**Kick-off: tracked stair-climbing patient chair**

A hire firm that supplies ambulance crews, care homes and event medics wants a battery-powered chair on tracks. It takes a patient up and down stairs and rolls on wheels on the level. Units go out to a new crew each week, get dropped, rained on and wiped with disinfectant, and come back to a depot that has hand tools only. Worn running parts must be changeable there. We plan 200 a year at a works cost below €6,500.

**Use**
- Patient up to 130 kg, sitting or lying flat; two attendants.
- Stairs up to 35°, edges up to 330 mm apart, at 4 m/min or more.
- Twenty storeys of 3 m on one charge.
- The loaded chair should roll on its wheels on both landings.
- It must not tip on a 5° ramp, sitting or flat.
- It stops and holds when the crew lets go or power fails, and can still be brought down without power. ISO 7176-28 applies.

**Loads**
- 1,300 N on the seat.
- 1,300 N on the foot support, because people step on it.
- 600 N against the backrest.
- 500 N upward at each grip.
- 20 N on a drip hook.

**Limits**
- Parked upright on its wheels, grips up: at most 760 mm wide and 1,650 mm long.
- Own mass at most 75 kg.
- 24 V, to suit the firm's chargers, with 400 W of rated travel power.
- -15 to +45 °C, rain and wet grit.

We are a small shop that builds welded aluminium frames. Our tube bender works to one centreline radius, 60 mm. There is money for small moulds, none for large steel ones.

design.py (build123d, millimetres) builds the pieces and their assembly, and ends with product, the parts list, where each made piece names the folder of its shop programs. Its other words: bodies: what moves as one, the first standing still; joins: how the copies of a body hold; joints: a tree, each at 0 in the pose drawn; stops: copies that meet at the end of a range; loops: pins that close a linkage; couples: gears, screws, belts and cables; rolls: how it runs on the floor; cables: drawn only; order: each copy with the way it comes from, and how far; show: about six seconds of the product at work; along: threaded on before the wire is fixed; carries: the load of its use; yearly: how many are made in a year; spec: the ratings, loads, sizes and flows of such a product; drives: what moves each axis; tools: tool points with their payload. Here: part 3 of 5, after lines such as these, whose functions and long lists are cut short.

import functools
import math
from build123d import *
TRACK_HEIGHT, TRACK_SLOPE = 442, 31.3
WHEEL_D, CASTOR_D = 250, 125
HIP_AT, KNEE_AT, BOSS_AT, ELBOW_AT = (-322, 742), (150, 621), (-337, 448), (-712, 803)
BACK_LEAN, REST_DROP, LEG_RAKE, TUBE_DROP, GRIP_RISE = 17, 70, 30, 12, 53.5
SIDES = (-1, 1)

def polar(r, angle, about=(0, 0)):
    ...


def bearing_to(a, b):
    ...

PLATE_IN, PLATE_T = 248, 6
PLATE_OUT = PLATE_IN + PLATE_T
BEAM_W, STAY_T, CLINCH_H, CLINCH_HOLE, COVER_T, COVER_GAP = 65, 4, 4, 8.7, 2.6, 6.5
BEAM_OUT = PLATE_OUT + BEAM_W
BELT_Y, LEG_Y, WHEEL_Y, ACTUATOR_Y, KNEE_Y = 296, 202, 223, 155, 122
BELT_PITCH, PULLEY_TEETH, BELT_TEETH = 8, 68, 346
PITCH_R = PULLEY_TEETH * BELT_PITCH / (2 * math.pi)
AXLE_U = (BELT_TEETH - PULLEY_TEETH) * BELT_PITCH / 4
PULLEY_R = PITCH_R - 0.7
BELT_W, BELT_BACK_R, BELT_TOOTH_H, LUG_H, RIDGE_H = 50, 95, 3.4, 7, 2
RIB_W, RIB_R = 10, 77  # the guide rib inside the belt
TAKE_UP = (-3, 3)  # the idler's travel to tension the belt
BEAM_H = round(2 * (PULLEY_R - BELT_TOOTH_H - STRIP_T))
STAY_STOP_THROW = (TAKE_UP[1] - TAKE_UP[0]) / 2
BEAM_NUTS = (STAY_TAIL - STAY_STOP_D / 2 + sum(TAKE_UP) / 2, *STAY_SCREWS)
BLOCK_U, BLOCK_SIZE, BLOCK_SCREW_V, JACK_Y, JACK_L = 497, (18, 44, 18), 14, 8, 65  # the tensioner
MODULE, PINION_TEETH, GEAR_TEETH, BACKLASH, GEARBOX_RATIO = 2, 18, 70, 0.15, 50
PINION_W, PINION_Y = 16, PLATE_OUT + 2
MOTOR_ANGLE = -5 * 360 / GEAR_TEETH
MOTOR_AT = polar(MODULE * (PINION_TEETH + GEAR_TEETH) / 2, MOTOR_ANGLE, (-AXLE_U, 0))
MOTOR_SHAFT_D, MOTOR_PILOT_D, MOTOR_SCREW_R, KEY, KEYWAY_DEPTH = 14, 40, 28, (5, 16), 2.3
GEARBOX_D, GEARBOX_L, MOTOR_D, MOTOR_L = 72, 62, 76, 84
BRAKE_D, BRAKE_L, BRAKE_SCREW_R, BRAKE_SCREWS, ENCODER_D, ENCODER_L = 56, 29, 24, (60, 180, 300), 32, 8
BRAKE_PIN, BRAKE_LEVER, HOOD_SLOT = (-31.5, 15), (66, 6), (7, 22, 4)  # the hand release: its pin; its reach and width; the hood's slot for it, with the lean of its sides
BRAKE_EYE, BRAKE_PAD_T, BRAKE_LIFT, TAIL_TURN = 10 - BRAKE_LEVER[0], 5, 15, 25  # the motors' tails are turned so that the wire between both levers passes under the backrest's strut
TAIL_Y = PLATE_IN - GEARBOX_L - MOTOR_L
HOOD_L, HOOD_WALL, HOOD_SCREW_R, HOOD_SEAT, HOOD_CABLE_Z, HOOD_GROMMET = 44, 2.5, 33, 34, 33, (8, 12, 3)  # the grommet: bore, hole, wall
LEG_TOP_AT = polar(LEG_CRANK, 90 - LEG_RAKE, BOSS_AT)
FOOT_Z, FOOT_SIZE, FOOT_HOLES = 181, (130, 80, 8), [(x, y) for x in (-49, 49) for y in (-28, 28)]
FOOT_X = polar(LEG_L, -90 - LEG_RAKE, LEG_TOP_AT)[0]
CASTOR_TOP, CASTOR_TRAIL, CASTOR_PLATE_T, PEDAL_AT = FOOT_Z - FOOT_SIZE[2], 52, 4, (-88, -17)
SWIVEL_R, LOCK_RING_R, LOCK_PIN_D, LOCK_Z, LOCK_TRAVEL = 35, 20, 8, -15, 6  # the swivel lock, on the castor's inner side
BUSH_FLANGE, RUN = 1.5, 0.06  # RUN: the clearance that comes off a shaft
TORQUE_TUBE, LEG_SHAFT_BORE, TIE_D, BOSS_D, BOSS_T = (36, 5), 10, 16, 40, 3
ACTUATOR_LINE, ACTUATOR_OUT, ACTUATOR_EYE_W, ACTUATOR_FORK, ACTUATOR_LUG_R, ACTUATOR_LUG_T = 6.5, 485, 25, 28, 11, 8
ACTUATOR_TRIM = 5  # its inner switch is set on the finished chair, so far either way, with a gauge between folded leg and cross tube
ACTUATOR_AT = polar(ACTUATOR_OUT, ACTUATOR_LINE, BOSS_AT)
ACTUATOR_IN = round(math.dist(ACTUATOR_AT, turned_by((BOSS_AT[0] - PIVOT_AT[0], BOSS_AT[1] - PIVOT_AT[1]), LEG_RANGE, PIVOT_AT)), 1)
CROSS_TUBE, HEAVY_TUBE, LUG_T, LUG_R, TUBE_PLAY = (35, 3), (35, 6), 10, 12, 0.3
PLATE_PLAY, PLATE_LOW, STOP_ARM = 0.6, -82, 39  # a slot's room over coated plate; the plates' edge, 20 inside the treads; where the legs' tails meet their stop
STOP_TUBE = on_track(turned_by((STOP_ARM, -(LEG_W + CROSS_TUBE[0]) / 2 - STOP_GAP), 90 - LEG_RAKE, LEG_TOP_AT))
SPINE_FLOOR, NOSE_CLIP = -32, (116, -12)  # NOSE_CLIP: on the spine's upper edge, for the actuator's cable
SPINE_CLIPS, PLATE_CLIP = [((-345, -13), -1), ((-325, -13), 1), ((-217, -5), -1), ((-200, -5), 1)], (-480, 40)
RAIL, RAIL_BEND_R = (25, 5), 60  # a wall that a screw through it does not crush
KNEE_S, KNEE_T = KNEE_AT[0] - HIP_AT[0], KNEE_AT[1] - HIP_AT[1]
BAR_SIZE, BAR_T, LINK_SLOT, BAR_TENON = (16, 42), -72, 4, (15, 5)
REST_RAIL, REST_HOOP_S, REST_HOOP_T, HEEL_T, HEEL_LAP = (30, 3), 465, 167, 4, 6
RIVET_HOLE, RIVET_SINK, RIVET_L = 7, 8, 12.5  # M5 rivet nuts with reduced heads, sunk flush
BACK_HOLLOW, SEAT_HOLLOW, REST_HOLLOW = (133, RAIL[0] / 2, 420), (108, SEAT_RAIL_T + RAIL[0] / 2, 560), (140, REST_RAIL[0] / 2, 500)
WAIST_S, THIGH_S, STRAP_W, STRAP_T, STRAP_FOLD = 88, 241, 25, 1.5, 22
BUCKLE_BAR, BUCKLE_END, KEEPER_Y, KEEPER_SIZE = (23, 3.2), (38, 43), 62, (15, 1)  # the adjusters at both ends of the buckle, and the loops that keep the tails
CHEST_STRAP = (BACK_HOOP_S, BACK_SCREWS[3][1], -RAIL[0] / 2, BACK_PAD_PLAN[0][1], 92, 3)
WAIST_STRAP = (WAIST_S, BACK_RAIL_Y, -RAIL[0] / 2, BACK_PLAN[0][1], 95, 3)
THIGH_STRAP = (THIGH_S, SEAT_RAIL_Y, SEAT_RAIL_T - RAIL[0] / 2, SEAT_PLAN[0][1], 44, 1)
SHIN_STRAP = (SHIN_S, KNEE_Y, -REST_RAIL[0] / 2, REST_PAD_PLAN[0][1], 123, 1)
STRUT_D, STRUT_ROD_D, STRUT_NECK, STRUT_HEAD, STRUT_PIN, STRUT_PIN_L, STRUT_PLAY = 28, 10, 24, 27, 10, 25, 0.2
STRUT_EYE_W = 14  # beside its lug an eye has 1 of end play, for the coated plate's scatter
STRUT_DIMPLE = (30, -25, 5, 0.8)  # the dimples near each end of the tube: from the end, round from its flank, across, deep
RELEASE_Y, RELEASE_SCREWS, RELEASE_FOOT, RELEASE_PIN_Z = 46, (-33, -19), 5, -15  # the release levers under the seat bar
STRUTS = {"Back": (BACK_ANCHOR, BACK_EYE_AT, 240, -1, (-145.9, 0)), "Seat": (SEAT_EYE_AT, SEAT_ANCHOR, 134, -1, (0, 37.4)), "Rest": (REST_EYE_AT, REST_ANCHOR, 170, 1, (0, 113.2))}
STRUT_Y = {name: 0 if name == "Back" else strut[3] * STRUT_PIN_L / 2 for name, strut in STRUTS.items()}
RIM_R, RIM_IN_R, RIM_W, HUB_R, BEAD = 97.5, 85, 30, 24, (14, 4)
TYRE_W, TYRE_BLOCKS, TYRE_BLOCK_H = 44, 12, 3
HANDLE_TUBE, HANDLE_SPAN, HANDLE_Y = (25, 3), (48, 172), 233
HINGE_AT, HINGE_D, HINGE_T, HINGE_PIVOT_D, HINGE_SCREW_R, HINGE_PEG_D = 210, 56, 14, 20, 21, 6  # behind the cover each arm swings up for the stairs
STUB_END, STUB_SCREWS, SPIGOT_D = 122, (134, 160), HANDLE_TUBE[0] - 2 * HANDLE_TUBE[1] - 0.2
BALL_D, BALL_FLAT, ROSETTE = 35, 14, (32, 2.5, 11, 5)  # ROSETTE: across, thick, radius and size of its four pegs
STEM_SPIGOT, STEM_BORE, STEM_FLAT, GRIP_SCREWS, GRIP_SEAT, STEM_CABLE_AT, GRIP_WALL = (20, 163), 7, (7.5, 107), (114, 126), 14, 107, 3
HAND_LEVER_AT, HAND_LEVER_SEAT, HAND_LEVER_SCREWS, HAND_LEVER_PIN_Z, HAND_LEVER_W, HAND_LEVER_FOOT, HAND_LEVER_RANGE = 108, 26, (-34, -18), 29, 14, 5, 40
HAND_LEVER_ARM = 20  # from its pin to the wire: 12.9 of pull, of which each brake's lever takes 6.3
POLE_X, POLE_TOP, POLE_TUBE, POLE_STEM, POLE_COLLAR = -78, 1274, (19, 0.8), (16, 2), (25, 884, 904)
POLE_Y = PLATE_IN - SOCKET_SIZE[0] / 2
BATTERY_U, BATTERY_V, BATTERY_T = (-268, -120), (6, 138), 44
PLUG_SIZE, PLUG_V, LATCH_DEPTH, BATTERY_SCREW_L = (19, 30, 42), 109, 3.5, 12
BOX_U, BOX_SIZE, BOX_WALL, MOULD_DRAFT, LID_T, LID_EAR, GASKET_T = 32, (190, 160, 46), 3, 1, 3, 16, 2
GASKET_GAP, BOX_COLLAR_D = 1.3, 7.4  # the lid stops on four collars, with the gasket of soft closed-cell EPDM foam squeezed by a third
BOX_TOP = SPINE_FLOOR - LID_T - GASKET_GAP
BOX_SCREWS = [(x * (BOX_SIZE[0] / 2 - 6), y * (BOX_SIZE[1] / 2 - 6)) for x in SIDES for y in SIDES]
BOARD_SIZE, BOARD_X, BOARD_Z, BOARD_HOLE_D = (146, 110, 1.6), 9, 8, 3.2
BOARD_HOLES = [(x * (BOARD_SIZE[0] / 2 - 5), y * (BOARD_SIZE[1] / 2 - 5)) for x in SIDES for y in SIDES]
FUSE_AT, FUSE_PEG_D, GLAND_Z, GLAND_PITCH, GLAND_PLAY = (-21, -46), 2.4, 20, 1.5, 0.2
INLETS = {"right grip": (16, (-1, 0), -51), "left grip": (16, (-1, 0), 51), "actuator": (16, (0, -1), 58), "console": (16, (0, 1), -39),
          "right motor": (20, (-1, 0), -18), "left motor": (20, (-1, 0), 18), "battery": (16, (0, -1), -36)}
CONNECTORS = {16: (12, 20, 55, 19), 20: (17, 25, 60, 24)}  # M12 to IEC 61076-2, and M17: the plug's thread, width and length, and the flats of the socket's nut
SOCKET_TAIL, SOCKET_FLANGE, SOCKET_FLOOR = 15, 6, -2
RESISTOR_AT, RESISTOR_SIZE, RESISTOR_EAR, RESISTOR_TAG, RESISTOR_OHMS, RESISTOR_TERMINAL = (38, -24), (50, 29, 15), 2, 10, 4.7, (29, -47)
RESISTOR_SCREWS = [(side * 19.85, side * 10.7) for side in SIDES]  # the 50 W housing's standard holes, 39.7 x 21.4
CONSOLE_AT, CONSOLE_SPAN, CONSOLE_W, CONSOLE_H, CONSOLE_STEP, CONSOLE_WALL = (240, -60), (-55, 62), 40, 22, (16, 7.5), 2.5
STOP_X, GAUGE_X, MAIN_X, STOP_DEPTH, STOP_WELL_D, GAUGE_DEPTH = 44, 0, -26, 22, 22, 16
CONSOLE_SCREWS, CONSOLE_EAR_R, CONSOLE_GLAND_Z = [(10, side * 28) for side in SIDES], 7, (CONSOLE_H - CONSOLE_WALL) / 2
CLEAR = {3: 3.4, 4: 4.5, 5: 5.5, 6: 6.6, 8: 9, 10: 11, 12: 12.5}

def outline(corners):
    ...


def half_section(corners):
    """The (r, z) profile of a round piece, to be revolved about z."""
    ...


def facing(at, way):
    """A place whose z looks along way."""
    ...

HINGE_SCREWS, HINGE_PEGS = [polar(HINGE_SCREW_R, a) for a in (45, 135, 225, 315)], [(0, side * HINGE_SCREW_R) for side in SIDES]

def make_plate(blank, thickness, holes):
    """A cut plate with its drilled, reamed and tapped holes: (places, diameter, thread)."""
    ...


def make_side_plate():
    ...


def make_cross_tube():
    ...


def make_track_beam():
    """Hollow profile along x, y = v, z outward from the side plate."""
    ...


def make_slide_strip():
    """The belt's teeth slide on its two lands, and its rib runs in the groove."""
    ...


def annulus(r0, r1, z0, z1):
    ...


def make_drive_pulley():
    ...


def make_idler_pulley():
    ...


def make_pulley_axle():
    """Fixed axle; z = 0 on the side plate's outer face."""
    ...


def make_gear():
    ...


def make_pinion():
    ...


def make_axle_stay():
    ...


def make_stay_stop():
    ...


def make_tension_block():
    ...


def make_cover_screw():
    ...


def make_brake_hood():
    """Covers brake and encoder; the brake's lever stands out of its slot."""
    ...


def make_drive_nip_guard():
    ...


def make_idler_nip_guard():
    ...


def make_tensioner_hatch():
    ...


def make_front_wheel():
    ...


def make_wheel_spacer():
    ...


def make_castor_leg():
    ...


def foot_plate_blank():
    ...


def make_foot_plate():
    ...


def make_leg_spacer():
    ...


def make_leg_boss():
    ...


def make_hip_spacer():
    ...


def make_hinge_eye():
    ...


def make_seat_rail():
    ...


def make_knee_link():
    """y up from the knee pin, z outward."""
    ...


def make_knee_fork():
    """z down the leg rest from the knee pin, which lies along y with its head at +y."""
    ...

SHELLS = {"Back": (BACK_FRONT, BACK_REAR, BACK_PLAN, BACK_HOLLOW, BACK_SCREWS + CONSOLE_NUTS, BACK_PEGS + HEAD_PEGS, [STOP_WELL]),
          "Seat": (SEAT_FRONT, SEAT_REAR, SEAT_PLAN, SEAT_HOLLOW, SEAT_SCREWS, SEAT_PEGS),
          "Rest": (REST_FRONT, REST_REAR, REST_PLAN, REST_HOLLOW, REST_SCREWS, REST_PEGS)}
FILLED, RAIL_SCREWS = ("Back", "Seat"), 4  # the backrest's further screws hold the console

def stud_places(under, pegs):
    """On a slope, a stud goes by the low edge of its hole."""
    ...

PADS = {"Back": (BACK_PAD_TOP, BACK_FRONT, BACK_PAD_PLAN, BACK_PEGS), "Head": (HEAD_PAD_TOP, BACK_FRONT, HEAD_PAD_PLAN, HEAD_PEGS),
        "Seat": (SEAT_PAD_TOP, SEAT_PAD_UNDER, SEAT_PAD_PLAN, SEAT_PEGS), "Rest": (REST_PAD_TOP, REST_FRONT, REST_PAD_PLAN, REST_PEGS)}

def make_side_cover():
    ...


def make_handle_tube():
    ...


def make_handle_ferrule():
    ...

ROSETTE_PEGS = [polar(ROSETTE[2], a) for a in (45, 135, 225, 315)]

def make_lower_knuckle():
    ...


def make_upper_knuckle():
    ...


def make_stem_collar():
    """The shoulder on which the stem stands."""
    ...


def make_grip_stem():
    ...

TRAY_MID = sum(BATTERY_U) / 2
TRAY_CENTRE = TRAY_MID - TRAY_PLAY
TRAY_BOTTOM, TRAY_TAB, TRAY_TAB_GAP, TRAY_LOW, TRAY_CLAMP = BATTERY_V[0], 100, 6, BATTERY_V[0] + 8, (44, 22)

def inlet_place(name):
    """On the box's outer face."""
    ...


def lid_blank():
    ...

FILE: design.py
LID_HOLES = [([(RESISTOR_AT[0] + x, RESISTOR_AT[1] - y) for x, y in RESISTOR_SCREWS], 3, 3)]


def make_controller_lid():
    return make_plate(lid_blank(), LID_T, LID_HOLES)


def gasket_blank():
    with BuildSketch() as blank:
        RectangleRounded(BOX_SIZE[0], BOX_SIZE[1], 6)
        RectangleRounded(BOX_SIZE[0] - 10, BOX_SIZE[1] - 10, 19, mode=Mode.SUBTRACT)
        with Locations(*BOX_SCREWS):
            Circle(BOX_COLLAR_D / 2 + 0.3, mode=Mode.SUBTRACT)
    return blank.sketch


def make_lid_gasket():
    return make_plate(gasket_blank(), GASKET_T, [])


def make_controller_board():
    with BuildPart() as board:
        Box(*BOARD_SIZE, align=(Align.CENTER, Align.CENTER, Align.MIN))
        with Locations(*BOARD_HOLES):
            Hole(BOARD_HOLE_D / 2)
        with Locations(FUSE_AT):
            Hole(FUSE_PEG_D / 2)
    return board.part


def make_console():
    """Holds the stop button, the battery gauge and the main switch; x up the backrest, z rearward from its shell."""
    (low, high), (step, step_h), wall = CONSOLE_SPAN, CONSOLE_STEP, CONSOLE_WALL
    profile = lambda inset: outline([(low + inset, 0), (high - inset, 0), (high - inset, step_h - inset, 4 - inset), (step - inset, step_h - inset, 1 + inset), (step - inset, CONSOLE_H - inset, 4 - inset),
                                       (low + inset, CONSOLE_H - inset, 3 - inset)])
    with BuildPart() as console:
        with BuildSketch():
            with Locations((CONSOLE_SCREWS[0][0], 0)):
                SlotCenterToCenter(2 * CONSOLE_SCREWS[1][1], 2 * CONSOLE_EAR_R, rotation=90)
        extrude(amount=wall + 1)
        for inset, mode in ((0, Mode.ADD), (wall, Mode.SUBTRACT)):
            extrude(Plane.XZ * profile(inset), CONSOLE_W / 2 - inset, both=True, mode=mode)
        with Locations(*CONSOLE_SCREWS):
            Hole(CLEAR[5] / 2)
        with Locations((STOP_X, 0), (GAUGE_X, 0)):
            Hole(8.1)
        with Locations((MAIN_X, 0, CONSOLE_H)):
            Box(12.9, 19.2, 3 * wall, mode=Mode.SUBTRACT)
        with Locations(facing((low, 0, CONSOLE_GLAND_Z), (1, 0, 0))):
            Cylinder((12 + GLAND_PLAY) / 2, 3 * wall, mode=Mode.SUBTRACT)
    return console.part


# ---------------------------------------------------------------- standard parts (a screw's head stands on z = 0)
UP, DOWN = (Align.CENTER, Align.CENTER, Align.MIN), (Align.CENTER, Align.CENTER, Align.MAX)
HEX_KEY = {3: 2.5, 4: 3, 5: 4, 6: 5, 8: 6, 10: 8, 12: 10}
CAP_HEAD = {3: 5.5, 4: 7, 5: 8.5, 6: 10, 8: 13, 12: 18}
BUTTON_HEAD = {4: (7.6, 2.2, 2.5), 5: (9.5, 2.75, 3), 6: (10.5, 3.3, 4), 8: (14, 4.4, 5), 10: (17.5, 5.5, 6)}


def hexagon(flats, z0, z1):
    return Solid.extrude(outline([polar(flats / math.sqrt(3), 60 * k) for k in range(6)]), (0, 0, z1 - z0)).moved(Pos(0, 0, z0))


def shank(d, length):
    return [(0, -length), (d / 2 - 0.1 * d, -length), (d / 2, 0.1 * d - length), (d / 2, 0)]


@functools.cache
def make_cap_screw(d, length):
    r = CAP_HEAD[d] / 2
    with BuildPart() as screw:
        revolve(half_section([*shank(d, length), (r, 0), (r, 0.9 * d), (r - 0.1 * d, d), (0, d)]), Axis.Z)
        add(hexagon(HEX_KEY[d], 0.45 * d, d), mode=Mode.SUBTRACT)
    return screw.part


@functools.cache
def make_button_screw(d, length):
    across, high, key = BUTTON_HEAD[d]
    with BuildPart() as screw:
        revolve(half_section([*shank(d, length), (across / 2, 0), (across / 2, 0.15 * high), (0.42 * across, 0.62 * high, 0.3 * across), (0.2 * across, high), (0, high)]), Axis.Z)
        add(hexagon(key, 0.35 * high, high), mode=Mode.SUBTRACT)
    return screw.part


@functools.cache
def make_hex_bolt(d, length):
    with BuildPart() as bolt:
        revolve(half_section([*shank(d, length), (0, 0)]), Axis.Z)
        add(hexagon(13, 0, 5.3))
    return bolt.part


def make_tapping_screw():
    with BuildPart() as screw:
        revolve(half_section([(0, -6.5), (0.3, -6.5), (1.45, -4.2), (1.45, 0), (2.75, 0), (2.75, 2.4, 1), (0, 2.4)]), Axis.Z)
    return screw.part


@functools.cache
def make_nut(d, flats, high, collar=0):
    with BuildPart() as nut:
        add(hexagon(flats, 0, high))
        if collar:
            Cylinder(0.45 * flats, collar, align=UP)
        Cylinder(d / 2, 4 * d, mode=Mode.SUBTRACT)
    return nut.part


@functools.cache
def make_sleeve(bore, across, length):
    with BuildPart() as sleeve:
        add(annulus(bore / 2, across / 2, 0, length))
    return sleeve.part


@functools.cache
def make_flanged(bore, body, flange, high, deep):
    """A flange above z = 0 and a body below it: bushes and clinch nuts."""
    with BuildPart() as part:
        revolve(half_section([(bore / 2, high), (flange / 2, high), (flange / 2, 0), (body / 2, 0), (body / 2, -deep), (bore / 2, -deep)]), Axis.Z)
    return part.part


@functools.cache
def make_rivet_nut():
    """z = 0 on its head; drawn as it is before setting."""
    r, head = RIVET_HOLE / 2 - 0.05, RIVET_SINK / 2 - 0.05
    with BuildPart() as nut:
        revolve(half_section([(2.8, 0), (head, 0), (r, r - head), (r, -RIVET_L), (2.5, -RIVET_L), (2.5, 5.5 - RIVET_L), (2.8, 5.5 - RIVET_L)]), Axis.Z)
    return nut.part


@functools.cache
def make_grommet(bore, hole, wall):
    """z = 0 on the wall's outer face."""
    r, flange = hole / 2, hole / 2 + 2
    with BuildPart() as grommet:
        revolve(half_section([(bore / 2, 2), (flange, 2, 1), (flange, 0), (r, 0), (r, -wall), (flange, -wall), (flange, -wall - 2, 1), (bore / 2, -wall - 2)]), Axis.Z)
    return grommet.part


def make_insert():
    with BuildPart() as insert:
        add(annulus(2, 2.5, -8, 0))
    return insert.part


def make_bush(size):
    return make_flanged(size[0], size[1], size[3], BUSH_FLANGE, size[2] - BUSH_FLANGE)


def bearing_split(size):
    return size[0] + 0.32 * (size[1] - size[0])


def make_inner_ring(size):
    return make_sleeve(size[0], round(bearing_split(size), 1), size[2])


def make_outer_ring(size):
    return make_sleeve(round(bearing_split(size), 1) + 0.4, size[1], size[2])


@functools.cache
def make_shoulder_screw(length):
    """ISO 7379, 10 mm shoulder, M8; z = 0 is the shoulder's end."""
    with BuildPart() as screw:
        revolve(half_section([(0, -13), (3.2, -13), (4, -12.2), (4, -3.1), (3.1, -3.1), (3.1, 0), (4.99, 0), (4.99, length), (8, length), (8, length + 6.4), (7.4, length + 7), (0, length + 7)]), Axis.Z)
        add(hexagon(5, length + 3, length + 7), mode=Mode.SUBTRACT)
    return screw.part


@functools.cache
def make_circlip(groove, thick, wide, lug):
    """DIN 471, as it sits in its groove."""
    inner = groove / 2
    with BuildPart() as ring:
        with BuildSketch():
            with Locations((0, 0.2 * wide)):
                Circle(inner + 0.8 * wide)
            with Locations((0, -0.6 * inner)):
                Rectangle(2.9 * lug, inner + lug, align=(Align.CENTER, Align.MAX))
            Circle(inner + lug, mode=Mode.INTERSECT)
            Circle(inner, mode=Mode.SUBTRACT)
            Rectangle(0.9 * lug, 2 * groove, align=(Align.CENTER, Align.MAX), mode=Mode.SUBTRACT)
        extrude(amount=thick)
    return ring.part

@functools.cache
def make_key():
    with BuildPart() as key:
        Box(KEY[0], KEY[0], KEY[1], align=(Align.MIN, Align.CENTER, Align.CENTER))
    return key.part


@functools.cache
def make_socket(d):
    """Sealed panel socket, z = 0 on the wall's outer face; its keyed insert and contacts are left undrawn."""
    mate, across = CONNECTORS[d][:2]
    with BuildPart() as socket:
        revolve(half_section([(0, -SOCKET_TAIL), (d / 2, -SOCKET_TAIL), (d / 2, 0), (across / 2, 0), (across / 2, SOCKET_FLANGE), (mate / 2, SOCKET_FLANGE), (mate / 2, SOCKET_FLOOR), (0, SOCKET_FLOOR)]), Axis.Z)
    return socket.part


@functools.cache
def make_plug(d):
    """z = 0 on the floor of its socket."""
    mate, across, length, _ = CONNECTORS[d]
    r, ring = across / 2, SOCKET_FLANGE - SOCKET_FLOOR + 0.5
    with BuildPart() as plug:
        revolve(half_section([(0, 0), (mate / 2, 0), (mate / 2, ring), (r, ring), (r, ring + 14), (r - 1, ring + 14), (r - 1, length - 14), (r - 2.5, length - 12), (r - 2.5, length, 2), (0, length)]), Axis.Z)
    return plug.part


def make_set_screw(d, length):
    with BuildPart() as screw:
        revolve(half_section([*shank(d, length), (0, 0)]), Axis.Z)
        add(hexagon(d / 2, -2.5, 0), mode=Mode.SUBTRACT)
    return screw.part


def make_thumb_screw(length=10):
    with BuildPart() as screw:
        revolve(half_section([*shank(4, length), (4, 0), (4, 6), (8, 6), (8, 9.5), (0, 9.5)]), Axis.Z)
    return screw.part


@functools.cache
def make_star_knob():
    with BuildPart() as knob:
        revolve(half_section([*shank(8, 27), (7, 0), (7, 12), (16, 14), (16, 22, 3), (0, 22)]), Axis.Z)
        with PolarLocations(19, 7):
            Cylinder(5, 60, mode=Mode.SUBTRACT)
    return knob.part


@functools.cache
def make_serrated_plate(bore=8.4):
    """Square radial teeth mesh on z = 0, and do not push the plates apart; they are left undrawn."""
    with BuildPart() as plate:
        add(annulus(bore / 2, ROSETTE[0] / 2, -ROSETTE[1], 0))
        with Locations(*[(x, y, -ROSETTE[1]) for x, y in ROSETTE_PEGS]):
            Cylinder(ROSETTE[3] / 2, 4, align=DOWN)
    return plate.part


@functools.cache
def make_gland(d):
    with BuildPart() as gland:
        revolve(half_section([(0, -8), (d / 2, -8), (d / 2, 5.5), (d / 2 + 2.5, 5.5), (d / 2 + 2.5, 10 + 0.9 * d + 0.8, 3), (0, 10 + 0.9 * d + 0.8)]), Axis.Z)
        add(hexagon(d + 3, 0, 3.5))
        Cylinder(d / 2 - 3, 80, mode=Mode.SUBTRACT)
    return gland.part


@functools.cache
def make_p_clip(bundle):
    """The foot lies on z = 0 with its hole at the origin; the loop lies toward +y."""
    r = bundle / 2
    with BuildPart() as clip:
        with BuildSketch(Plane.YZ):
            with Locations((r + 8, r + 1.2)):
                Circle(r + 1.2)
            with Locations((-6, 0)):
                Rectangle(r + 14, 2.4, align=(Align.MIN, Align.MIN))
            with Locations((r + 8, r + 1.2)):
                Circle(r, mode=Mode.SUBTRACT)
        extrude(amount=6, both=True)
        Cylinder(2.6, 10, mode=Mode.SUBTRACT)
    return clip.part


def make_buckle():
    """Closed side-release buckle with a ladder lock at each end: the strap turns round a bar, and the end bar grips its tail under load. z = 0 is the bars' middle."""
    (reach, bar), (near, end) = BUCKLE_BAR, BUCKLE_END
    with BuildPart() as buckle:
        with BuildSketch():
            RectangleRounded(STRAP_W + 6, 2 * end, 2)
        extrude(amount=3.5, both=True)
        with Locations(*[(0, side * (reach + 8)) for side in SIDES]):
            Box(STRAP_W + 1, 26, 10, mode=Mode.SUBTRACT)
        with Locations(*[facing((0, side * reach, 0), (1, 0, 0)) for side in SIDES]):
            Cylinder(bar / 2, STRAP_W + 2)
        with Locations(*[(0, side * (near + end) / 2) for side in SIDES]):
            Box(STRAP_W + 2, end - near, 3.5, align=UP)
        with Locations(*[(side * (STRAP_W / 2 + 5), 0) for side in SIDES]):
            Cylinder(7, 10, mode=Mode.SUBTRACT)
    return buckle.part


@functools.cache
def make_keeper(stack):
    """z = 0 on the strap's front."""
    length, wall = KEEPER_SIZE
    with BuildPart() as keeper:
        with BuildSketch(Plane.XZ):
            with Locations((0, -stack / 2)):
                RectangleRounded(STRAP_W + 2 * wall, stack + 2 * wall, wall)
                Rectangle(STRAP_W, stack, mode=Mode.SUBTRACT)
        extrude(amount=length / 2, both=True)
    return keeper.part


# ---------------------------------------------------------------- bought units
def belt_point(run, r):
    """(u, v) at a run along the pitch line from the top of the idler, and at radius r."""
    half = BELT_TEETH * BELT_PITCH / 2
    way, run = (1, run % (2 * half)) if run % (2 * half) < half else (-1, run % half)
    arc = min(run, math.pi * PITCH_R)
    u, v = polar(r, 90 - math.degrees(arc / PITCH_R), (AXLE_U - (run - arc), 0))
    return (way * u, way * v)


def make_track_belt():
    tooth = [(-2.3, PULLEY_R), (-1.3, PULLEY_R - BELT_TOOTH_H), (1.3, PULLEY_R - BELT_TOOTH_H), (2.3, PULLEY_R)]
    tread = [(-2.6, BELT_BACK_R), (-1.7, BELT_BACK_R + LUG_H), (1.7, BELT_BACK_R + LUG_H), (2.6, BELT_BACK_R), (5.8, BELT_BACK_R), (8, BELT_BACK_R + RIDGE_H), (10.2, BELT_BACK_R)]
    outer = Wire.make_polygon([belt_point(2 * k * BELT_PITCH + at, r) for k in range(BELT_TEETH // 2) for at, r in tread])
    inner = Wire.make_polygon([belt_point((k + 0.5) * BELT_PITCH + at, r + 0.03) for k in range(BELT_TEETH) for at, r in tooth])
    with BuildSketch() as rib:
        SlotCenterToCenter(2 * AXLE_U, 2 * PULLEY_R + 4)
        SlotCenterToCenter(2 * AXLE_U, 2 * RIB_R, mode=Mode.SUBTRACT)
    with BuildPart() as belt:
        add(Solid.extrude(Pos(0, 0, -BELT_W / 2) * Face(outer, [inner]), (0, 0, BELT_W)), clean=False)
        add(Solid.extrude(Pos(0, 0, -RIB_W / 2) * rib.face(), (0, 0, RIB_W)), clean=False)
    return belt.part


def make_tyre():
    half, crown, rim = TYRE_W / 2, WHEEL_D / 2 - TYRE_BLOCK_H, RIM_W / 2
    side = [(RIM_R - BEAD[1], BEAD[0] / 2 - 0.2), (RIM_R, BEAD[0] / 2 - 0.2), (RIM_R, rim + 1), (RIM_R + 7, half, 8), (crown, half, 9)]
    tread = [(RIM_R + 14, 1), (WHEEL_D / 2, 1), (WHEEL_D / 2, half + 1, 9), (RIM_R + 14, half + 1)]
    with BuildPart() as tyre:
        revolve(half_section([*side, *((c[0], -c[1], *c[2:]) for c in side[::-1])]), Axis.Z)
        for way in SIDES:
            block = Solid.revolve(half_section([(c[0], way * c[1], *c[2:]) for c in tread]), 11, Axis.Z)
            with PolarLocations(0, TYRE_BLOCKS, (1 + way) * 90 / TYRE_BLOCKS - 5.5):
                add(block)
    return tyre.part


@functools.cache
def make_gearbox():
    """z = 0 on the mounting face, the shaft toward +z."""
    r = GEARBOX_D / 2
    with BuildPart() as case:
        revolve(half_section([(8.6, 1.8), (MOTOR_PILOT_D / 2, 1.8), (MOTOR_PILOT_D / 2, 0), (r - 1, 0), (r, -1), (r, -GEARBOX_L), (4.2, -GEARBOX_L), (4.2, 6 - GEARBOX_L), (r - 8, 6 - GEARBOX_L), (r - 8, -20), (8.6, -20)]), Axis.Z)
        with PolarLocations(MOTOR_SCREW_R, 4, 45):
            Cylinder(3, 13, align=DOWN, mode=Mode.SUBTRACT)
    return case.part


@functools.cache
def make_gearbox_output():
    """Output shaft with its planet carrier."""
    r, shoulder = MOTOR_SHAFT_D / 2, PINION_Y - PLATE_IN
    clip = shoulder + PINION_W
    with BuildPart() as shaft:
        revolve(half_section([(0, -40), (5.3, -40), (5.3, 7 - GEARBOX_L), (GEARBOX_D / 2 - 9, 7 - GEARBOX_L), (GEARBOX_D / 2 - 9, -20.2), (8.5, -20.2), (8.5, shoulder), (r, shoulder), (r, clip), (r - 0.3, clip), (r - 0.3, clip + 1.1),
                              (r, clip + 1.1), (r, clip + 2.5), (0, clip + 2.5)]), Axis.Z)
        with Locations((r - 3, 0, shoulder + PINION_W / 2)):
            add(make_key(), mode=Mode.SUBTRACT)
    return shaft.part


@functools.cache
def make_motor_case():
    """Magnet housing with its end shields and brush caps; z = 0 on the tail, the gearbox toward -z."""
    r = MOTOR_D / 2
    with BuildPart() as case:
        revolve(half_section([(4.05, 0), (r, 0), (r, 1 - MOTOR_L), (r - 1, -MOTOR_L), (4.05, -MOTOR_L), (4.05, 8 - MOTOR_L), (r - 11, 8 - MOTOR_L), (r - 11, -11), (4.05, -11)]), Axis.Z)
        with Locations(*[facing((side * (r - 3), 0, -20), (side, 0, 0)) for side in SIDES]):
            Cylinder(8, 6, align=UP)
        with Locations(*[polar(BRAKE_SCREW_R, a) for a in BRAKE_SCREWS], *[(0, side * HOOD_SCREW_R) for side in SIDES]):
            Cylinder(1.5, 9, align=DOWN, mode=Mode.SUBTRACT)
    return case.part


@functools.cache
def make_motor_rotor():
    """Armature and commutator, with the sun pinion at one end and the brake's hexagon at the other."""
    with BuildPart() as rotor:
        revolve(half_section([(0, BRAKE_L + 6), (3, BRAKE_L + 6), (3, 10), (4, 10), (4, -11.2), (13, -11.2), (13, -28), (MOTOR_D / 2 - 11.6, -30), (MOTOR_D / 2 - 11.6, 12 - MOTOR_L), (8, 12 - MOTOR_L), (8, 8.2 - MOTOR_L),
                              (4, 8.2 - MOTOR_L), (4, -MOTOR_L - 7), (5, -MOTOR_L - 7), (5, -MOTOR_L - 27), (0, -MOTOR_L - 27)]), Axis.Z)
        add(hexagon(12, 0.5, 10))
    return rotor.part


@functools.cache
def make_brake_body():
    """Coil body and armature plate on three sleeves, with the lugs of its hand release."""
    with BuildPart() as body:
        add(annulus(7.5, BRAKE_D / 2, 5, BRAKE_L))
        add(annulus(BRAKE_D / 2 - 1, BRAKE_D / 2 + 1, 8, 8.6), mode=Mode.SUBTRACT)
        with Locations(*[(BRAKE_PIN[0] + 1.5, side * (BRAKE_LEVER[1] / 2 + 1.4), BRAKE_PIN[1]) for side in SIDES]):
            Box(8, 2.6, 9)
        with Locations(facing((BRAKE_PIN[0], 0, BRAKE_PIN[1]), (0, 1, 0))):
            Cylinder(1.5, BRAKE_LEVER[1] + 2)
        with Locations(*[polar(BRAKE_SCREW_R, a) for a in BRAKE_SCREWS]):
            Cylinder(2.75, 6, align=UP)
            Cylinder(1.6, 3 * BRAKE_L, mode=Mode.SUBTRACT)
    return body.part


@functools.cache
def make_brake_lever():
    """Pulled away from the motor, it lifts the armature; the brake's springs bring it back. Its yoke is left undrawn."""
    (x, z), (reach, wide) = BRAKE_PIN, BRAKE_LEVER
    with BuildPart() as lever:
        with BuildSketch(Plane.XZ):
            add(outline([(x, z - 2.5), (x, z + 2.5), (4 - reach, z + 1.5), (4 - reach, z - 1.5)]))
            with Locations(BRAKE_PIN):
                Circle(3)
                Circle(1.55, mode=Mode.SUBTRACT)
        extrude(amount=wide / 2, both=True)
        with Locations((BRAKE_EYE, 0, z)):
            Cylinder(10, BRAKE_PAD_T)
            Cylinder(1.25, 2 * BRAKE_PAD_T, mode=Mode.SUBTRACT)
    return lever.part


@functools.cache
def make_brake_disc():
    with BuildPart() as disc:
        Cylinder(20, 5, align=UP)
        add(hexagon(12.1, 0, 5), mode=Mode.SUBTRACT)
    return disc.part


@functools.cache
def make_encoder():
    with BuildPart() as encoder:
        add(annulus(3.3, ENCODER_D / 2, 0, ENCODER_L))
        with Locations((ENCODER_D / 2 + 1, 0, ENCODER_L / 2)):
            Box(6, 12, 5)
    return encoder.part


def make_actuator_body():
    """z runs from the rear pin, which lies along y, toward the rod; the motor lies beside the tube at -y."""
    fork, off, (low, high), end = ACTUATOR_FORK / 2, 46, (18, 63), ACTUATOR_IN - 22
    with BuildPart() as body:
        with BuildSketch(Plane.XY.offset(low)):
            with Locations((0, -off / 2)):
                SlotCenterToCenter(off, 52, rotation=90)
        extrude(amount=high - low)
        fillet(body.edges().filter_by(Plane.XY), 2.5)
        revolve(half_section([(0, high), (19, high), (19, end - 14), (20.5, end - 14), (20.5, end), (0, end)]), Axis.Z)
        with Locations((0, -off, high)):
            Cylinder(21, 92, align=UP)
            add(hexagon(6, 84, 92), mode=Mode.SUBTRACT)  # a hexagon key winds the legs down without power
        with BuildSketch(Plane.XZ):
            add(outline([(-fork, low), (-fork, -fork, fork), (fork, -fork, fork), (fork, low)]))
        extrude(amount=fork, both=True)
        with Locations((0, 0, -2)):
            Box(4 * fork, ACTUATOR_LUG_T + PLATE_PLAY, 2 * fork, mode=Mode.SUBTRACT)
        with Locations(facing((0, 0, 0), (0, 1, 0))):
            Cylinder(STRUT_PIN / 2 + 0.1, 4 * fork, mode=Mode.SUBTRACT)
        with Locations((0, 0, high - 2 - ACTUATOR_TRIM)):
            Cylinder(ACTUATOR_EYE_W / 2 + 0.05, ACTUATOR_IN, align=UP, mode=Mode.SUBTRACT)
    return body.part


def make_actuator_rod():
    """z = 0 at the rod's eye."""
    with BuildPart() as rod:
        with Locations((0, 0, -10)):
            Cylinder(ACTUATOR_EYE_W / 2 - 0.05, ACTUATOR_IN - 73, align=DOWN)
        with Locations(facing((0, 0, 0), (0, 1, 0))):
            Cylinder(16, ACTUATOR_EYE_W)
            Cylinder(TIE_D / 2 + 1, 2 * ACTUATOR_EYE_W, mode=Mode.SUBTRACT)
    return rod.part


def strut_end(name, reach):
    """An eye that lies beside its lug, or a clevis that straddles it."""
    width = STRUT_EYE_W if STRUT_Y[name] else STRUT_PIN_L - STRUT_PLAY
    with BuildPart() as end:
        with BuildSketch(Plane.XZ):
            add(outline([(-10, reach), (-10, -10, 10), (10, -10, 10), (10, reach)]))
            Circle(STRUT_PIN / 2 + 0.05, mode=Mode.SUBTRACT)
        extrude(amount=width / 2, both=True)
        if not STRUT_Y[name]:
            Box(STRUT_D, LUG_T + PLATE_PLAY, 2 * (LUG_R + 4), mode=Mode.SUBTRACT)
    return end.part


def make_strut_tube(name):
    """Lockable gas spring: z runs from the tube's eye toward the rod."""
    r, top = STRUT_D / 2, STRUT_NECK + STRUTS[name][2]
    with BuildPart() as tube:
        add(strut_end(name, STRUT_NECK + 1))
        revolve(half_section([(0, STRUT_NECK), (r, STRUT_NECK, 1.5), (r, top, 1.5), (STRUT_ROD_D / 2 + 0.05, top), (STRUT_ROD_D / 2 + 0.05, top - 18), (r - 1.5, top - 18), (r - 1.5, STRUT_NECK + 4), (0, STRUT_NECK + 4)]), Axis.Z)
        with Locations(*[Pos(0, 0, z) * Rot(0, 0, turn) * facing((0, r, 0), (0, 1, 0)) for z in (STRUT_NECK + STRUT_DIMPLE[0], top - STRUT_DIMPLE[0]) for turn in (STRUT_DIMPLE[1], STRUT_DIMPLE[1] + 180)]):
            Cylinder(STRUT_DIMPLE[2] / 2, 2 * STRUT_DIMPLE[3], mode=Mode.SUBTRACT)
    return tube.part


RELEASE_Z, RELEASE_REACH = STRUT_HEAD - 6, 18


def make_strut_rod(name):
    """z runs from the eye of the release head toward the tube. Along y the head takes a Bowden cable or, behind the backrest, has a lever; that is drawn fixed."""
    tube_at, rod_at, tube_l, _, (shortest, longest) = STRUTS[name]
    reach = math.dist(tube_at, rod_at) - STRUT_NECK
    with BuildPart() as rod:
        add(strut_end(name, STRUT_HEAD))
        near, far, piston = reach + longest - tube_l + 18, reach + shortest - 4, STRUT_D / 2 - 1.55  # the piston ends the stroke both ways
        revolve(half_section([(0, STRUT_HEAD), (STRUT_ROD_D / 2, STRUT_HEAD), (STRUT_ROD_D / 2, near), (piston, near), (piston, far), (0, far)]), Axis.Z)
        if STRUT_Y[name]:
            with Locations(facing((0, 0, RELEASE_Z), (0, 1, 0))):
                Cylinder(4, RELEASE_REACH, align=UP)
        else:
            with BuildSketch(Plane.XY.offset(RELEASE_Z)):
                add(outline([(-4, 0), (4, 0), (4, 46), (8, 50, 3), (8, 70, 6), (-8, 70, 6), (-8, 50, 3), (-4, 46)]))
            extrude(amount=2, both=True)
    return rod.part


@functools.cache
def make_release_base():
    """z = 0 on the seat bar's underside; the paddle points along y."""
    half = BAR_SIZE[0] / 2
    with BuildPart() as base:
        with BuildSketch(Plane.YZ):
            add(outline([(RELEASE_SCREWS[0] - 7, 0), (RELEASE_SCREWS[0] - 7, -RELEASE_FOOT), (-half, -RELEASE_FOOT), (-half, RELEASE_PIN_Z - 7, 7), (half, RELEASE_PIN_Z - 7, 7), (half, 0)]))
        extrude(amount=half, both=True)
        with Locations((0, 0, -RELEASE_FOOT)):
            Box(8.2, 30, 30, align=DOWN, mode=Mode.SUBTRACT)
        with Locations(facing((0, 0, RELEASE_PIN_Z), (1, 0, 0))):
            Cylinder(2, 2 * half)
        with Locations(*[(0, y) for y in RELEASE_SCREWS]):
            Cylinder(CLEAR[4] / 2, 3 * RELEASE_FOOT, mode=Mode.SUBTRACT)
    return base.part


@functools.cache
def make_release_paddle():
    with BuildPart() as paddle:
        with BuildSketch(Plane.YZ):
            add(outline([(-5, -10, 4), (-5, -20, 4), (20, -20, 30), (54, -27, 1.5), (54, -23, 1.5), (14, -14, 20), (6, -10, 3)]))
            with Locations((0, RELEASE_PIN_Z)):
                Circle(2.05, mode=Mode.SUBTRACT)
        extrude(amount=4, both=True)
    return paddle.part


def make_hand_lever_base():
    """z = 0 on its seat; the cable leaves along +y. Its catch, which the thumb frees first, is left undrawn."""
    half, tail, foot = HAND_LEVER_W / 2, HAND_LEVER_SCREWS[0] - 7, HAND_LEVER_FOOT
    with BuildPart() as base:
        with BuildSketch(Plane.YZ):
            add(outline([(tail, 0), (2 * half, 0), (2 * half, foot), (half, foot), (half, HAND_LEVER_PIN_Z + half, half), (-half, HAND_LEVER_PIN_Z + half, half), (-half - 4, foot), (tail, foot)]))
        extrude(amount=half, both=True)
        with Locations((0, 0, foot)):
            Box(8.2, 4 * half, 2 * HAND_LEVER_PIN_Z, align=UP, mode=Mode.SUBTRACT)
        with Locations(facing((0, 0, HAND_LEVER_PIN_Z), (1, 0, 0))):
            Cylinder(2, 2 * half)
        with Locations((0, 2 * half, foot)):  # the stop of the cable's housing
            Box(2 * half, 3, 8, align=(Align.CENTER, Align.MAX, Align.MIN))
        with Locations(facing((0, 2 * half, HAND_LEVER_PIN_Z - HAND_LEVER_ARM), (0, 1, 0))):
            Cylinder(1, 8, mode=Mode.SUBTRACT)
        with Locations(*[(0, y) for y in HAND_LEVER_SCREWS]):
            Cylinder(CLEAR[4] / 2, 3 * foot, mode=Mode.SUBTRACT)
    return base.part


def make_hand_lever():
    z = HAND_LEVER_PIN_Z
    with BuildPart() as lever:
        with BuildSketch(Plane.YZ):
            add(outline([(-6, z + 6, 5), (-4, z - HAND_LEVER_ARM - 2, 3), (4, z - HAND_LEVER_ARM - 2, 3), (8, z - 2, 6), (74, z + 23, 2), (72, z + 28, 2), (12, z + 7, 20)]))
            with Locations((0, z)):
                Circle(2.05, mode=Mode.SUBTRACT)
        extrude(amount=4, both=True)
    return lever.part


def make_braking_resistor():
    """In its finned aluminium housing; z = 0 on the face that is cooled."""
    length, wide, high = RESISTOR_SIZE
    with BuildPart() as resistor:
        Box(length, wide / 2, high, align=UP)
        with Locations(*[(x, y / 2) for x, y in RESISTOR_SCREWS]):
            Box(10, RESISTOR_SCREWS[1][1] + 8, RESISTOR_EAR, align=UP)
        with Locations(*RESISTOR_SCREWS):
            Cylinder(1.6, 3 * RESISTOR_EAR, mode=Mode.SUBTRACT)
        with Locations(facing((0, 0, high / 2), (1, 0, 0))):
            Cylinder(1, length + 2 * RESISTOR_TAG)
    return resistor.part


@functools.cache
def make_castor_plate():
    """z = 0 on the plate's top; the swivel lock lies at +y."""
    with BuildPart() as plate:
        extrude(foot_plate_blank(), -CASTOR_PLATE_T)
        with Locations(*FOOT_HOLES):
            Cylinder(CLEAR[8] / 2, 20, mode=Mode.SUBTRACT)
        revolve(half_section([(0, -1), (SWIVEL_R, -1), (SWIVEL_R, -24, 2), (28, -24), (28, -29.9), (LOCK_RING_R + 0.1, -29.9), (LOCK_RING_R + 0.1, -7.9), (0, -7.9)]), Axis.Z)
        with Locations(facing((0, 0, LOCK_Z), (0, 1, 0))):
            Cylinder(LOCK_PIN_D / 2 + 0.05, 2 * SWIVEL_R, align=UP, mode=Mode.SUBTRACT)
    return plate.part


@functools.cache
def make_castor_lock():
    """Spring plunger, drawn pulled out and parked; let go, it drops into the fork's ring when the wheel runs straight. z = 0 on the swivel's axis."""
    r, tip, knob = LOCK_PIN_D / 2, LOCK_RING_R + 0.5, SWIVEL_R + LOCK_TRAVEL
    with BuildPart() as lock:
        revolve(half_section([(0, tip), (r - 1, tip), (r, tip + 1), (r, knob), (2 * r, knob), (2 * r, knob + 6, 2), (0, knob + 6)]), Axis.Z)
    return lock.part


CASTOR_AXLE = (-CASTOR_TRAIL, CASTOR_D / 2 - CASTOR_TOP)
CASTOR_RIM = [(52, -16), (52, -6), (48, -6), (48, 6), (52, 6), (52, 16)]


@functools.cache
def make_castor_fork():
    """The wheel trails at -x."""
    with BuildPart() as fork:
        with BuildSketch(Plane.XZ):
            add(outline([(-66, -30), (-79, -139, 4), (-36, -137, 10), (29, -52, 10), (45, -46, 2), (45, -30, 2)]))
        extrude(amount=25.5, both=True)
        with Locations((-20, 0, -34)):
            Box(200, 44, 200, align=DOWN, mode=Mode.SUBTRACT)
        add(annulus(LOCK_RING_R - 8, LOCK_RING_R, -30, -8))
        with Locations(facing((0, 0, LOCK_Z), (0, 1, 0))):
            Cylinder(LOCK_PIN_D / 2 + 0.1, 3 * LOCK_RING_R, mode=Mode.SUBTRACT)
        with Locations((43, 0, -33)):
            Box(4, 46, 12, align=DOWN)
        with BuildSketch(Plane.XZ.offset(-25.5)) as panel:  # the pressed panel of each cheek
            add(outline([(-65, -34), (-78, -138, 3), (-38, -136), (-32, -120), (-32, -34)]))
        extrude(amount=-1.5)
        extrude(Pos(0, -51, 0) * panel.sketch, 1.5)
        with BuildSketch(Plane.XZ):  # the pedal's lugs
            add(outline([(-58, -31), (-58, -34), (-92, -34, 3), (-96, -10, 6), (-80, -10, 6), (-72, -31)]))
        extrude(amount=12, both=True)
        with Locations((-84, 0, -30)):
            Box(40, 18.4, 30, align=UP, mode=Mode.SUBTRACT)
        with Locations(facing((CASTOR_AXLE[0], 0, CASTOR_AXLE[1]), (0, 1, 0))):
            Cylinder(5, 52)
        with Locations(*[facing((CASTOR_AXLE[0], side * 26, CASTOR_AXLE[1]), (0, side, 0)) for side in SIDES]):
            add(Solid.revolve(half_section([(0, 0), (9, 0), (9, 4, 2.5), (0, 4)]), 360, Axis.Z))
        with Locations(facing((PEDAL_AT[0], 0, PEDAL_AT[1]), (0, 1, 0))):
            Cylinder(2.5, 26)
        with Locations(*[facing((PEDAL_AT[0], side * 12, PEDAL_AT[1]), (0, side, 0)) for side in SIDES]):  # the heads of its rivet
            Cone(4, 3, 1.5, align=UP)
    return fork.part


@functools.cache
def make_castor_pedal():
    with BuildPart() as pedal:
        with BuildSketch(Plane.XZ):
            add(outline([(-126, 0), (-126, -2), (-112, -8, 30), (-100, -9), (-99, -26, 3), (-80, -24, 3), (-70, -22), (-56, -24, 3), (-52, -13), (-57, -13), (-59, -19), (-64, -18), (-64, -10), (-100, -7), (-112, -6, 30)]))
            with Locations(PEDAL_AT):
                Circle(2.55, mode=Mode.SUBTRACT)
        extrude(amount=9, both=True)
    return pedal.part


@functools.cache
def make_castor_wheel():
    with BuildPart() as wheel:
        revolve(half_section([(5.05, -21.8), (13, -21.8), (13, -8), (45, -8), (45, -16), *CASTOR_RIM, (45, 16), (45, 8), (13, 8), (13, 21.8), (5.05, 21.8)]), Axis.Z)
        with BuildSketch():
            with PolarLocations(0, 9):
                add(outline([(28, 0, 1.5), (43.5, -10.5, 2), (43.5, 10.5, 2)]))
            with PolarLocations(0, 9, 20):
                add(outline([(36, 0, 1), (20, 4.5, 1), (20, -4.5, 1)]))
        extrude(amount=20, both=True, mode=Mode.SUBTRACT)
    return wheel.part


@functools.cache
def make_castor_tread():
    with BuildPart() as tread:
        revolve(half_section([(CASTOR_D / 2, -17, 8), (CASTOR_D / 2, 17, 8), *CASTOR_RIM[::-1]]), Axis.Z)
    return tread.part


@functools.cache
def make_hinge_base():
    """Fixed half of a handle's locking hinge, z inward from the side plate. Its push button frees the locking gear; both are drawn fixed."""
    r, pivot, top = HINGE_D / 2, HINGE_PIVOT_D / 2, 2 * HINGE_T + 0.2
    with BuildPart() as base:
        revolve(half_section([(0, 0), (r, 0), (r, HINGE_T), (pivot, HINGE_T), (pivot, top), (pivot + 3, top), (pivot + 3, top + 2), (pivot - 2, top + 2), (pivot - 2, top + 7, 2), (0, top + 7)]), Axis.Z)
        with Locations(*HINGE_PEGS):
            Cylinder((HINGE_PEG_D - RUN) / 2, PLATE_T - 1, align=DOWN)
        with Locations(*HINGE_SCREWS):
            Cylinder(3, HINGE_T - 2, align=UP, mode=Mode.SUBTRACT)
    return base.part


@functools.cache
def make_hinge_arm():
    """Moving half, with its stub for the handle tube; z along the arm from the elbow, +y inward."""
    face = facing((0, HANDLE_Y - PLATE_IN + HINGE_T + 0.1, HINGE_AT), (0, 1, 0))
    r, stub, shoulder = HANDLE_TUBE[0] / 2, SPIGOT_D / 2, HANDLE_SPAN[1]
    with BuildPart() as arm:
        revolve(half_section([(0, STUB_END), (stub - 1, STUB_END), (stub, STUB_END + 1), (stub, shoulder), (r, shoulder), (r, shoulder + 20), (0, shoulder + 20)]), Axis.Z)
        with Locations(face):
            Cylinder(HINGE_D / 2 + 0.4, HINGE_T, align=DOWN, mode=Mode.SUBTRACT)
            Cylinder(HINGE_D / 2, HINGE_T, align=UP)
            Cylinder(HINGE_PIVOT_D / 2 + 0.05, 3 * HINGE_T, mode=Mode.SUBTRACT)
        with Locations(*[facing((0, 0, a), (0, 1, 0)) for a in STUB_SCREWS]):
            Cylinder(2.5, 2 * r, mode=Mode.SUBTRACT)
    return arm.part


def make_battery():
    """x = u from the pack's middle, y = v, z toward the side plate."""
    with BuildPart() as pack:
        with Locations((0, sum(BATTERY_V) / 2, 0)):
            Box(BATTERY_U[1] - BATTERY_U[0], BATTERY_V[1] - BATTERY_V[0], BATTERY_T, align=UP)
        fillet(pack.edges(), 2.5)
        with Locations(((BATTERY_U[1] - BATTERY_U[0]) / 2, PLUG_V, BATTERY_T / 2)):  # its keyed socket
            Box(24, PLUG_SIZE[2] - 14, PLUG_SIZE[1] - 14, mode=Mode.SUBTRACT)
        with Locations(facing(((BATTERY_U[0] - BATTERY_U[1]) / 2, TRAY_CLAMP[0], BATTERY_T - TRAY_CLAMP[1]), (1, 0, 0))):  # its latch pocket, on whose floor the tray's nylon screw bears
            Cylinder(2.5, 2 * LATCH_DEPTH, mode=Mode.SUBTRACT)
    return pack.part


def make_battery_plug():
    with BuildPart() as plug:
        Box(PLUG_SIZE[0], PLUG_SIZE[2], PLUG_SIZE[1], align=(Align.MIN, Align.CENTER, Align.CENTER))
        fillet(plug.edges().filter_by(Axis.Z).group_by(Axis.X)[-1], 3)
        Box(22, PLUG_SIZE[2] - 13.94, PLUG_SIZE[1] - 13.94)
        with Locations(facing((PLUG_SIZE[0] / 2, PLUG_SIZE[2] / 2, 0), (0, 1, 0))):  # the latch button
            Cylinder(1.5, 14, align=UP)
            with Locations((0, 0, 12)):
                Cylinder(4, 5, align=UP)
    return plug.part


def make_stop_body():
    with BuildPart() as body:
        revolve(half_section([(0, -STOP_DEPTH), (4, -STOP_DEPTH), (4, 6 - STOP_DEPTH), (7.5, 6 - STOP_DEPTH), (7.5, -10), (8, -10), (8, 0), (10, 0), (10, 5), (5.05, 5), (5.05, -4), (0, -4)]), Axis.Z)
    return body.part


def make_stop_head():
    with BuildPart() as head:
        revolve(half_section([(0, 0), (5, 0), (5, 10), (15, 11), (15, 21, 5), (0, 21)]), Axis.Z)
    return head.part


def make_battery_gauge():
    with BuildPart() as gauge:
        revolve(half_section([(0, -GAUGE_DEPTH), (8, -GAUGE_DEPTH), (8, -6), (8.5, -CONSOLE_WALL - 0.05), (8, -CONSOLE_WALL - 0.05), (8, 0), (10, 0), (10, 2, 1), (0, 2)]), Axis.Z)
    return gauge.part


def make_rocker_switch():
    with BuildPart() as switch:
        Box(21, 15, 2, align=UP)
        Box(19.2, 12.9, 11, align=DOWN)
        Box(7.8, 4.8, 17, align=DOWN)
        extrude(Plane.XZ * outline([(-8, 2), (8, 2), (8, 3), (-8, 5)]), 5, both=True)
    return switch.part


@functools.cache
def make_thumb_stick():
    with BuildPart() as stick:
        revolve(half_section([(0, -14), (8, -14), (8, -8), (8.5, -5.05), (8, -5.05), (8, 0), (11, 0), (11, 2), (7, 5), (3, 7), (3, 9), (7, 10), (7, 13, 1.5), (0, 12.5)]), Axis.Z)
    return stick.part


@functools.cache
def make_trigger():
    with BuildPart() as trigger:
        revolve(half_section([(0, -13), (5, -13), (5, -8), (5.5, -5.05), (5, -5.05), (5, 0), (7, 0), (7, 1.5), (0, 1.5)]), Axis.Z)
        extrude(Plane.XZ * outline([(-6, 1), (5, 1), (2, 9, 1.5)]), 4, both=True)
    return trigger.part


# ---------------------------------------------------------------- places
TRACK = Pos(0, 0, TRACK_HEIGHT) * Rot(0, TRACK_SLOPE, 0)
SEAT = Pos(HIP_AT[0], 0, HIP_AT[1])
BACK = SEAT * Rot(0, 90 - BACK_LEAN, 0) * Rot(0, 0, 180)
REST = Pos(KNEE_AT[0], 0, KNEE_AT[1]) * Rot(0, REST_DROP, 0)
HEEL = REST * Plane.YZ.offset(REST_HOOP_S - REST_RAIL[0] / 2 - HEEL_T).location
LEGS = Pos(LEG_TOP_AT[0], 0, LEG_TOP_AT[1]) * Rot(0, 90 + LEG_RAKE, 0)
LEG_STOP = TRACK * Pos(STOP_TUBE[0], 0, STOP_TUBE[1]) * Rot(0, LEG_RAKE - TRACK_SLOPE, 0)
WORLD, FLIP = Location(), Rot(180, 0, 0)
BOX = TRACK * Pos(BOX_U, 0, BOX_TOP)
BOARD = BOX * Pos(BOARD_X, 0, BOARD_Z - BOX_SIZE[2])
RESISTOR = BOX * Pos(*RESISTOR_AT, GASKET_GAP) * FLIP
TRAY = TRACK * Pos(TRAY_CENTRE, -PLATE_IN, 0) * Rot(90, 180, 0)
BATTERY = TRACK * Pos(TRAY_MID, BATTERY_T - PLATE_IN, 0) * Rot(90, 0, 0)
PLUG = BATTERY * Pos((BATTERY_U[1] - BATTERY_U[0]) / 2, PLUG_V, BATTERY_T / 2)
CONSOLE = BACK * Pos(*CONSOLE_AT, BACK_HOLLOW[1]) * FLIP
STOP = CONSOLE * Pos(STOP_X, 0, CONSOLE_STEP[1])
GAUGE = CONSOLE * Pos(GAUGE_X, 0, CONSOLE_H)
MAIN_SWITCH = CONSOLE * Pos(MAIN_X, 0, CONSOLE_H) * Rot(0, 0, 90)
CONSOLE_GLAND = CONSOLE * Plane((CONSOLE_SPAN[0], 0, CONSOLE_GLAND_Z), x_dir=(0, 1, 0), z_dir=(-1, 0, 0)).location
ACTUATOR_PLACE = Pos(ACTUATOR_AT[0], ACTUATOR_Y, ACTUATOR_AT[1]) * Rot(0, -90 - ACTUATOR_LINE, 0)
POLE = Pos(POLE_X, POLE_Y, 0)
AXLES = [(side, (end * AXLE_U, 0)) for side in SIDES for end in SIDES]
PANELS = {"Back": BACK, "Seat": SEAT, "Rest": REST}
STRAPS = {"Chest": (BACK, CHEST_STRAP), "Waist": (BACK, WAIST_STRAP), "Thigh": (SEAT, THIGH_STRAP), "Shin": (REST, SHIN_STRAP)}
BUNDLE, GRIP_CABLE_D, ACTUATOR_CABLE_D = 14, 4, 6
CABLE_CLIP = TRACK * Pos(NOSE_CLIP[0], 0, NOSE_CLIP[1]) * Rot(0, 0, -90)
PAD_PANELS = {"Back": "Back", "Head": "Back", "Seat": "Seat", "Rest": "Rest"}
PLUGGED = {"Grip": ["right grip", "left grip"], "Actuator": ["actuator"], "Console": ["console"], "Motor": ["right motor", "left motor"]}


def across(frame, at, y, way):
    """At a side-view place and at y, with z along +y or -y."""
    return frame * Pos(at[0], y, at[1]) * Rot(-90 * way, 0, 0)


def outward(at, y, side, frame=TRACK):
    return across(frame, at, side * y, side)


def inward(at, y, side, frame=TRACK):
    return across(frame, at, side * y, -side)


def upright(frame, y, thickness, at=(0, 0)):
    """For a plate that is drawn in side view, with its middle at y."""
    return across(frame, at, y + thickness / 2, -1)


def aimed(at, y, bearing):
    """z along a bearing of the side view."""
    return Pos(at[0], y, at[1]) * Rot(0, 90 - bearing, 0)


def facing_in(side):
    """Turns +y of a handle piece toward the middle plane."""
    return Rot(0, 0, 90 + 90 * side)


def arm_place(side):
    return aimed(ELBOW_AT, side * HANDLE_Y, -TUBE_DROP) * facing_in(side)


def grip_place(side):
    return aimed(ELBOW_AT, side * HANDLE_Y, GRIP_RISE)


def grommet_place(side):
    return grip_place(side) * facing_in(side) * facing((0, 0, STEM_CABLE_AT), (0, 1, -1))

def arm_clip_place(side):
    """The loop lies above the screw."""
    return across(arm_place(side), (0, STUB_SCREWS[0]), HANDLE_TUBE[0] / 2, 1) * Rot(0, 0, -90 * side)


def stay_stop_place(side, end):
    turn = math.degrees(math.acos(-sum(TAKE_UP) / 2 / STAY_STOP_THROW))
    return outward((end * BEAM_NUTS[0], 0), BEAM_OUT, side) * Rot(0, 0, 180 * (end < 0) + turn)


def release_place(side):
    return SEAT * Pos(KNEE_S, side * RELEASE_Y, BAR_T - BAR_SIZE[1] / 2) * facing_in(-side)


def strip_place(side, way):
    return outward((0, 0), BELT_Y, side) * Pos(0, way * BEAM_H / 2, 0) * Rot(-90 * way, 0, 0)


def tail_place(side):
    return inward(MOTOR_AT, TAIL_Y, side) * Rot(0, 0, side * TAIL_TURN)


def pinion_place(side, y):
    return outward(MOTOR_AT, y, side) * Rot(0, 0, -side * (MOTOR_ANGLE + 180 / PINION_TEETH))


def guard_place(side):
    return outward((-AXLE_U, 0), PLATE_OUT, side) * Rot(0, 0, -side * MOTOR_ANGLE)


def jack_place(side, u):
    return TRACK * Pos(u, side * (PLATE_OUT + JACK_Y), 0) * Rot(0, -90, 0) * Rot(0, 0, 180)


def castor_place(side):
    return Pos(FOOT_X, side * LEG_Y, CASTOR_TOP)


def lock_place(side):
    return castor_place(side) * facing((0, 0, LOCK_Z), (0, -side, 0))


def fork_place(side):
    return REST * Pos(0, side * KNEE_Y, 0) * Rot(0, 90, 0) * facing_in(-side)


def strut_place(name, end):
    """end 0 is the tube's eye, 1 the rod's."""
    eyes, side = STRUTS[name][:2], STRUTS[name][3]
    return aimed(eyes[end], STRUT_Y[name], bearing_to(eyes[end], eyes[1 - end])) * facing_in(-side)


def strut_pin_place(name, end):
    """At the end of the pin's shoulder, where its nut sits."""
    return outward(STRUTS[name][end], -(LUG_T if STRUT_Y[name] else STRUT_PIN_L) / 2, STRUTS[name][3], WORLD)


def shell_nut_places(panel):
    return [PANELS[panel] * Pos(s, y, SHELLS[panel][3][1]) * FLIP for s, y in SHELLS[panel][4]]


def shell_screw_places(panel):
    """Behind the rail, and behind the strap where one lies there."""
    screws, floor = SHELLS[panel][4][:RAIL_SCREWS], SHELLS[panel][3][1]
    back = floor - (REST_RAIL if panel == "Rest" else RAIL)[0]
    strapped = [strap[0] for frame, strap in STRAPS.values() if frame is PANELS[panel]]
    return [PANELS[panel] * Pos(s, y, back - STRAP_T * (s in strapped)) * FLIP for s, y in screws]


def strap_place(name):
    frame, strap = STRAPS[name]
    return frame * Pos(strap[0], 0, 0)


def pad_stud_places(pad):
    return [PANELS[PAD_PANELS[pad]] * place for place in stud_places(PADS[pad][1], PADS[pad][3])]


def inlets(kind):
    """Thread and place of each socket of a kind."""
    return [(INLETS[name][0], BOX * inlet_place(name)) for name in PLUGGED[kind]]


def spine_clip_place(at, side):
    """The loop lies above the screw."""
    return outward(at, LUG_T / 2, side) * facing_in(side)


def plate_clip_place(side):
    return inward(PLATE_CLIP, PLATE_IN, side) * facing_in(-side)


if __name__ == "__main__":
    side_plate, cross_tube, beam, strip, axle, stay = make_side_plate(), make_cross_tube(), make_track_beam(), make_slide_strip(), make_pulley_axle(), make_axle_stay()
    drive_pulley, idler_pulley, gear, pinion, belt, block = make_drive_pulley(), make_idler_pulley(), make_gear(), make_pinion(), make_track_belt(), make_tension_block()
    cover, cover_screw, hood, wheel, tyre, wheel_spacer = make_side_cover(), make_cover_screw(), make_brake_hood(), make_front_wheel(), make_tyre(), make_wheel_spacer()
    leg, foot, leg_spacer, boss, hip_spacer, eye, seat_rail = make_castor_leg(), make_foot_plate(), make_leg_spacer(), make_leg_boss(), make_hip_spacer(), make_hinge_eye(), make_seat_rail()
    link, fork, handle_tube, ferrule = make_knee_link(), make_knee_fork(), make_handle_tube(), make_handle_ferrule()
    lower_knuckle, upper_knuckle, stem_collar, stem = make_lower_knuckle(), make_upper_knuckle(), make_stem_collar(), make_grip_stem()
    stay_stop, buckle, drive_nip_guard, idler_nip_guard, hatch = make_stay_stop(), make_buckle(), make_drive_nip_guard(), make_idler_nip_guard(), make_tensioner_hatch()
    lock_nut, clinch_nut, insert = make_nut(6, 10, 5.2, 7), make_flanged(6, CLINCH_HOLE, 11, CLINCH_H, 0.9), make_insert()
    pin_nut, thumb_screw, tapping_screw = make_nut(8, 13, 6.8, 9.2), make_thumb_screw(), make_tapping_screw()
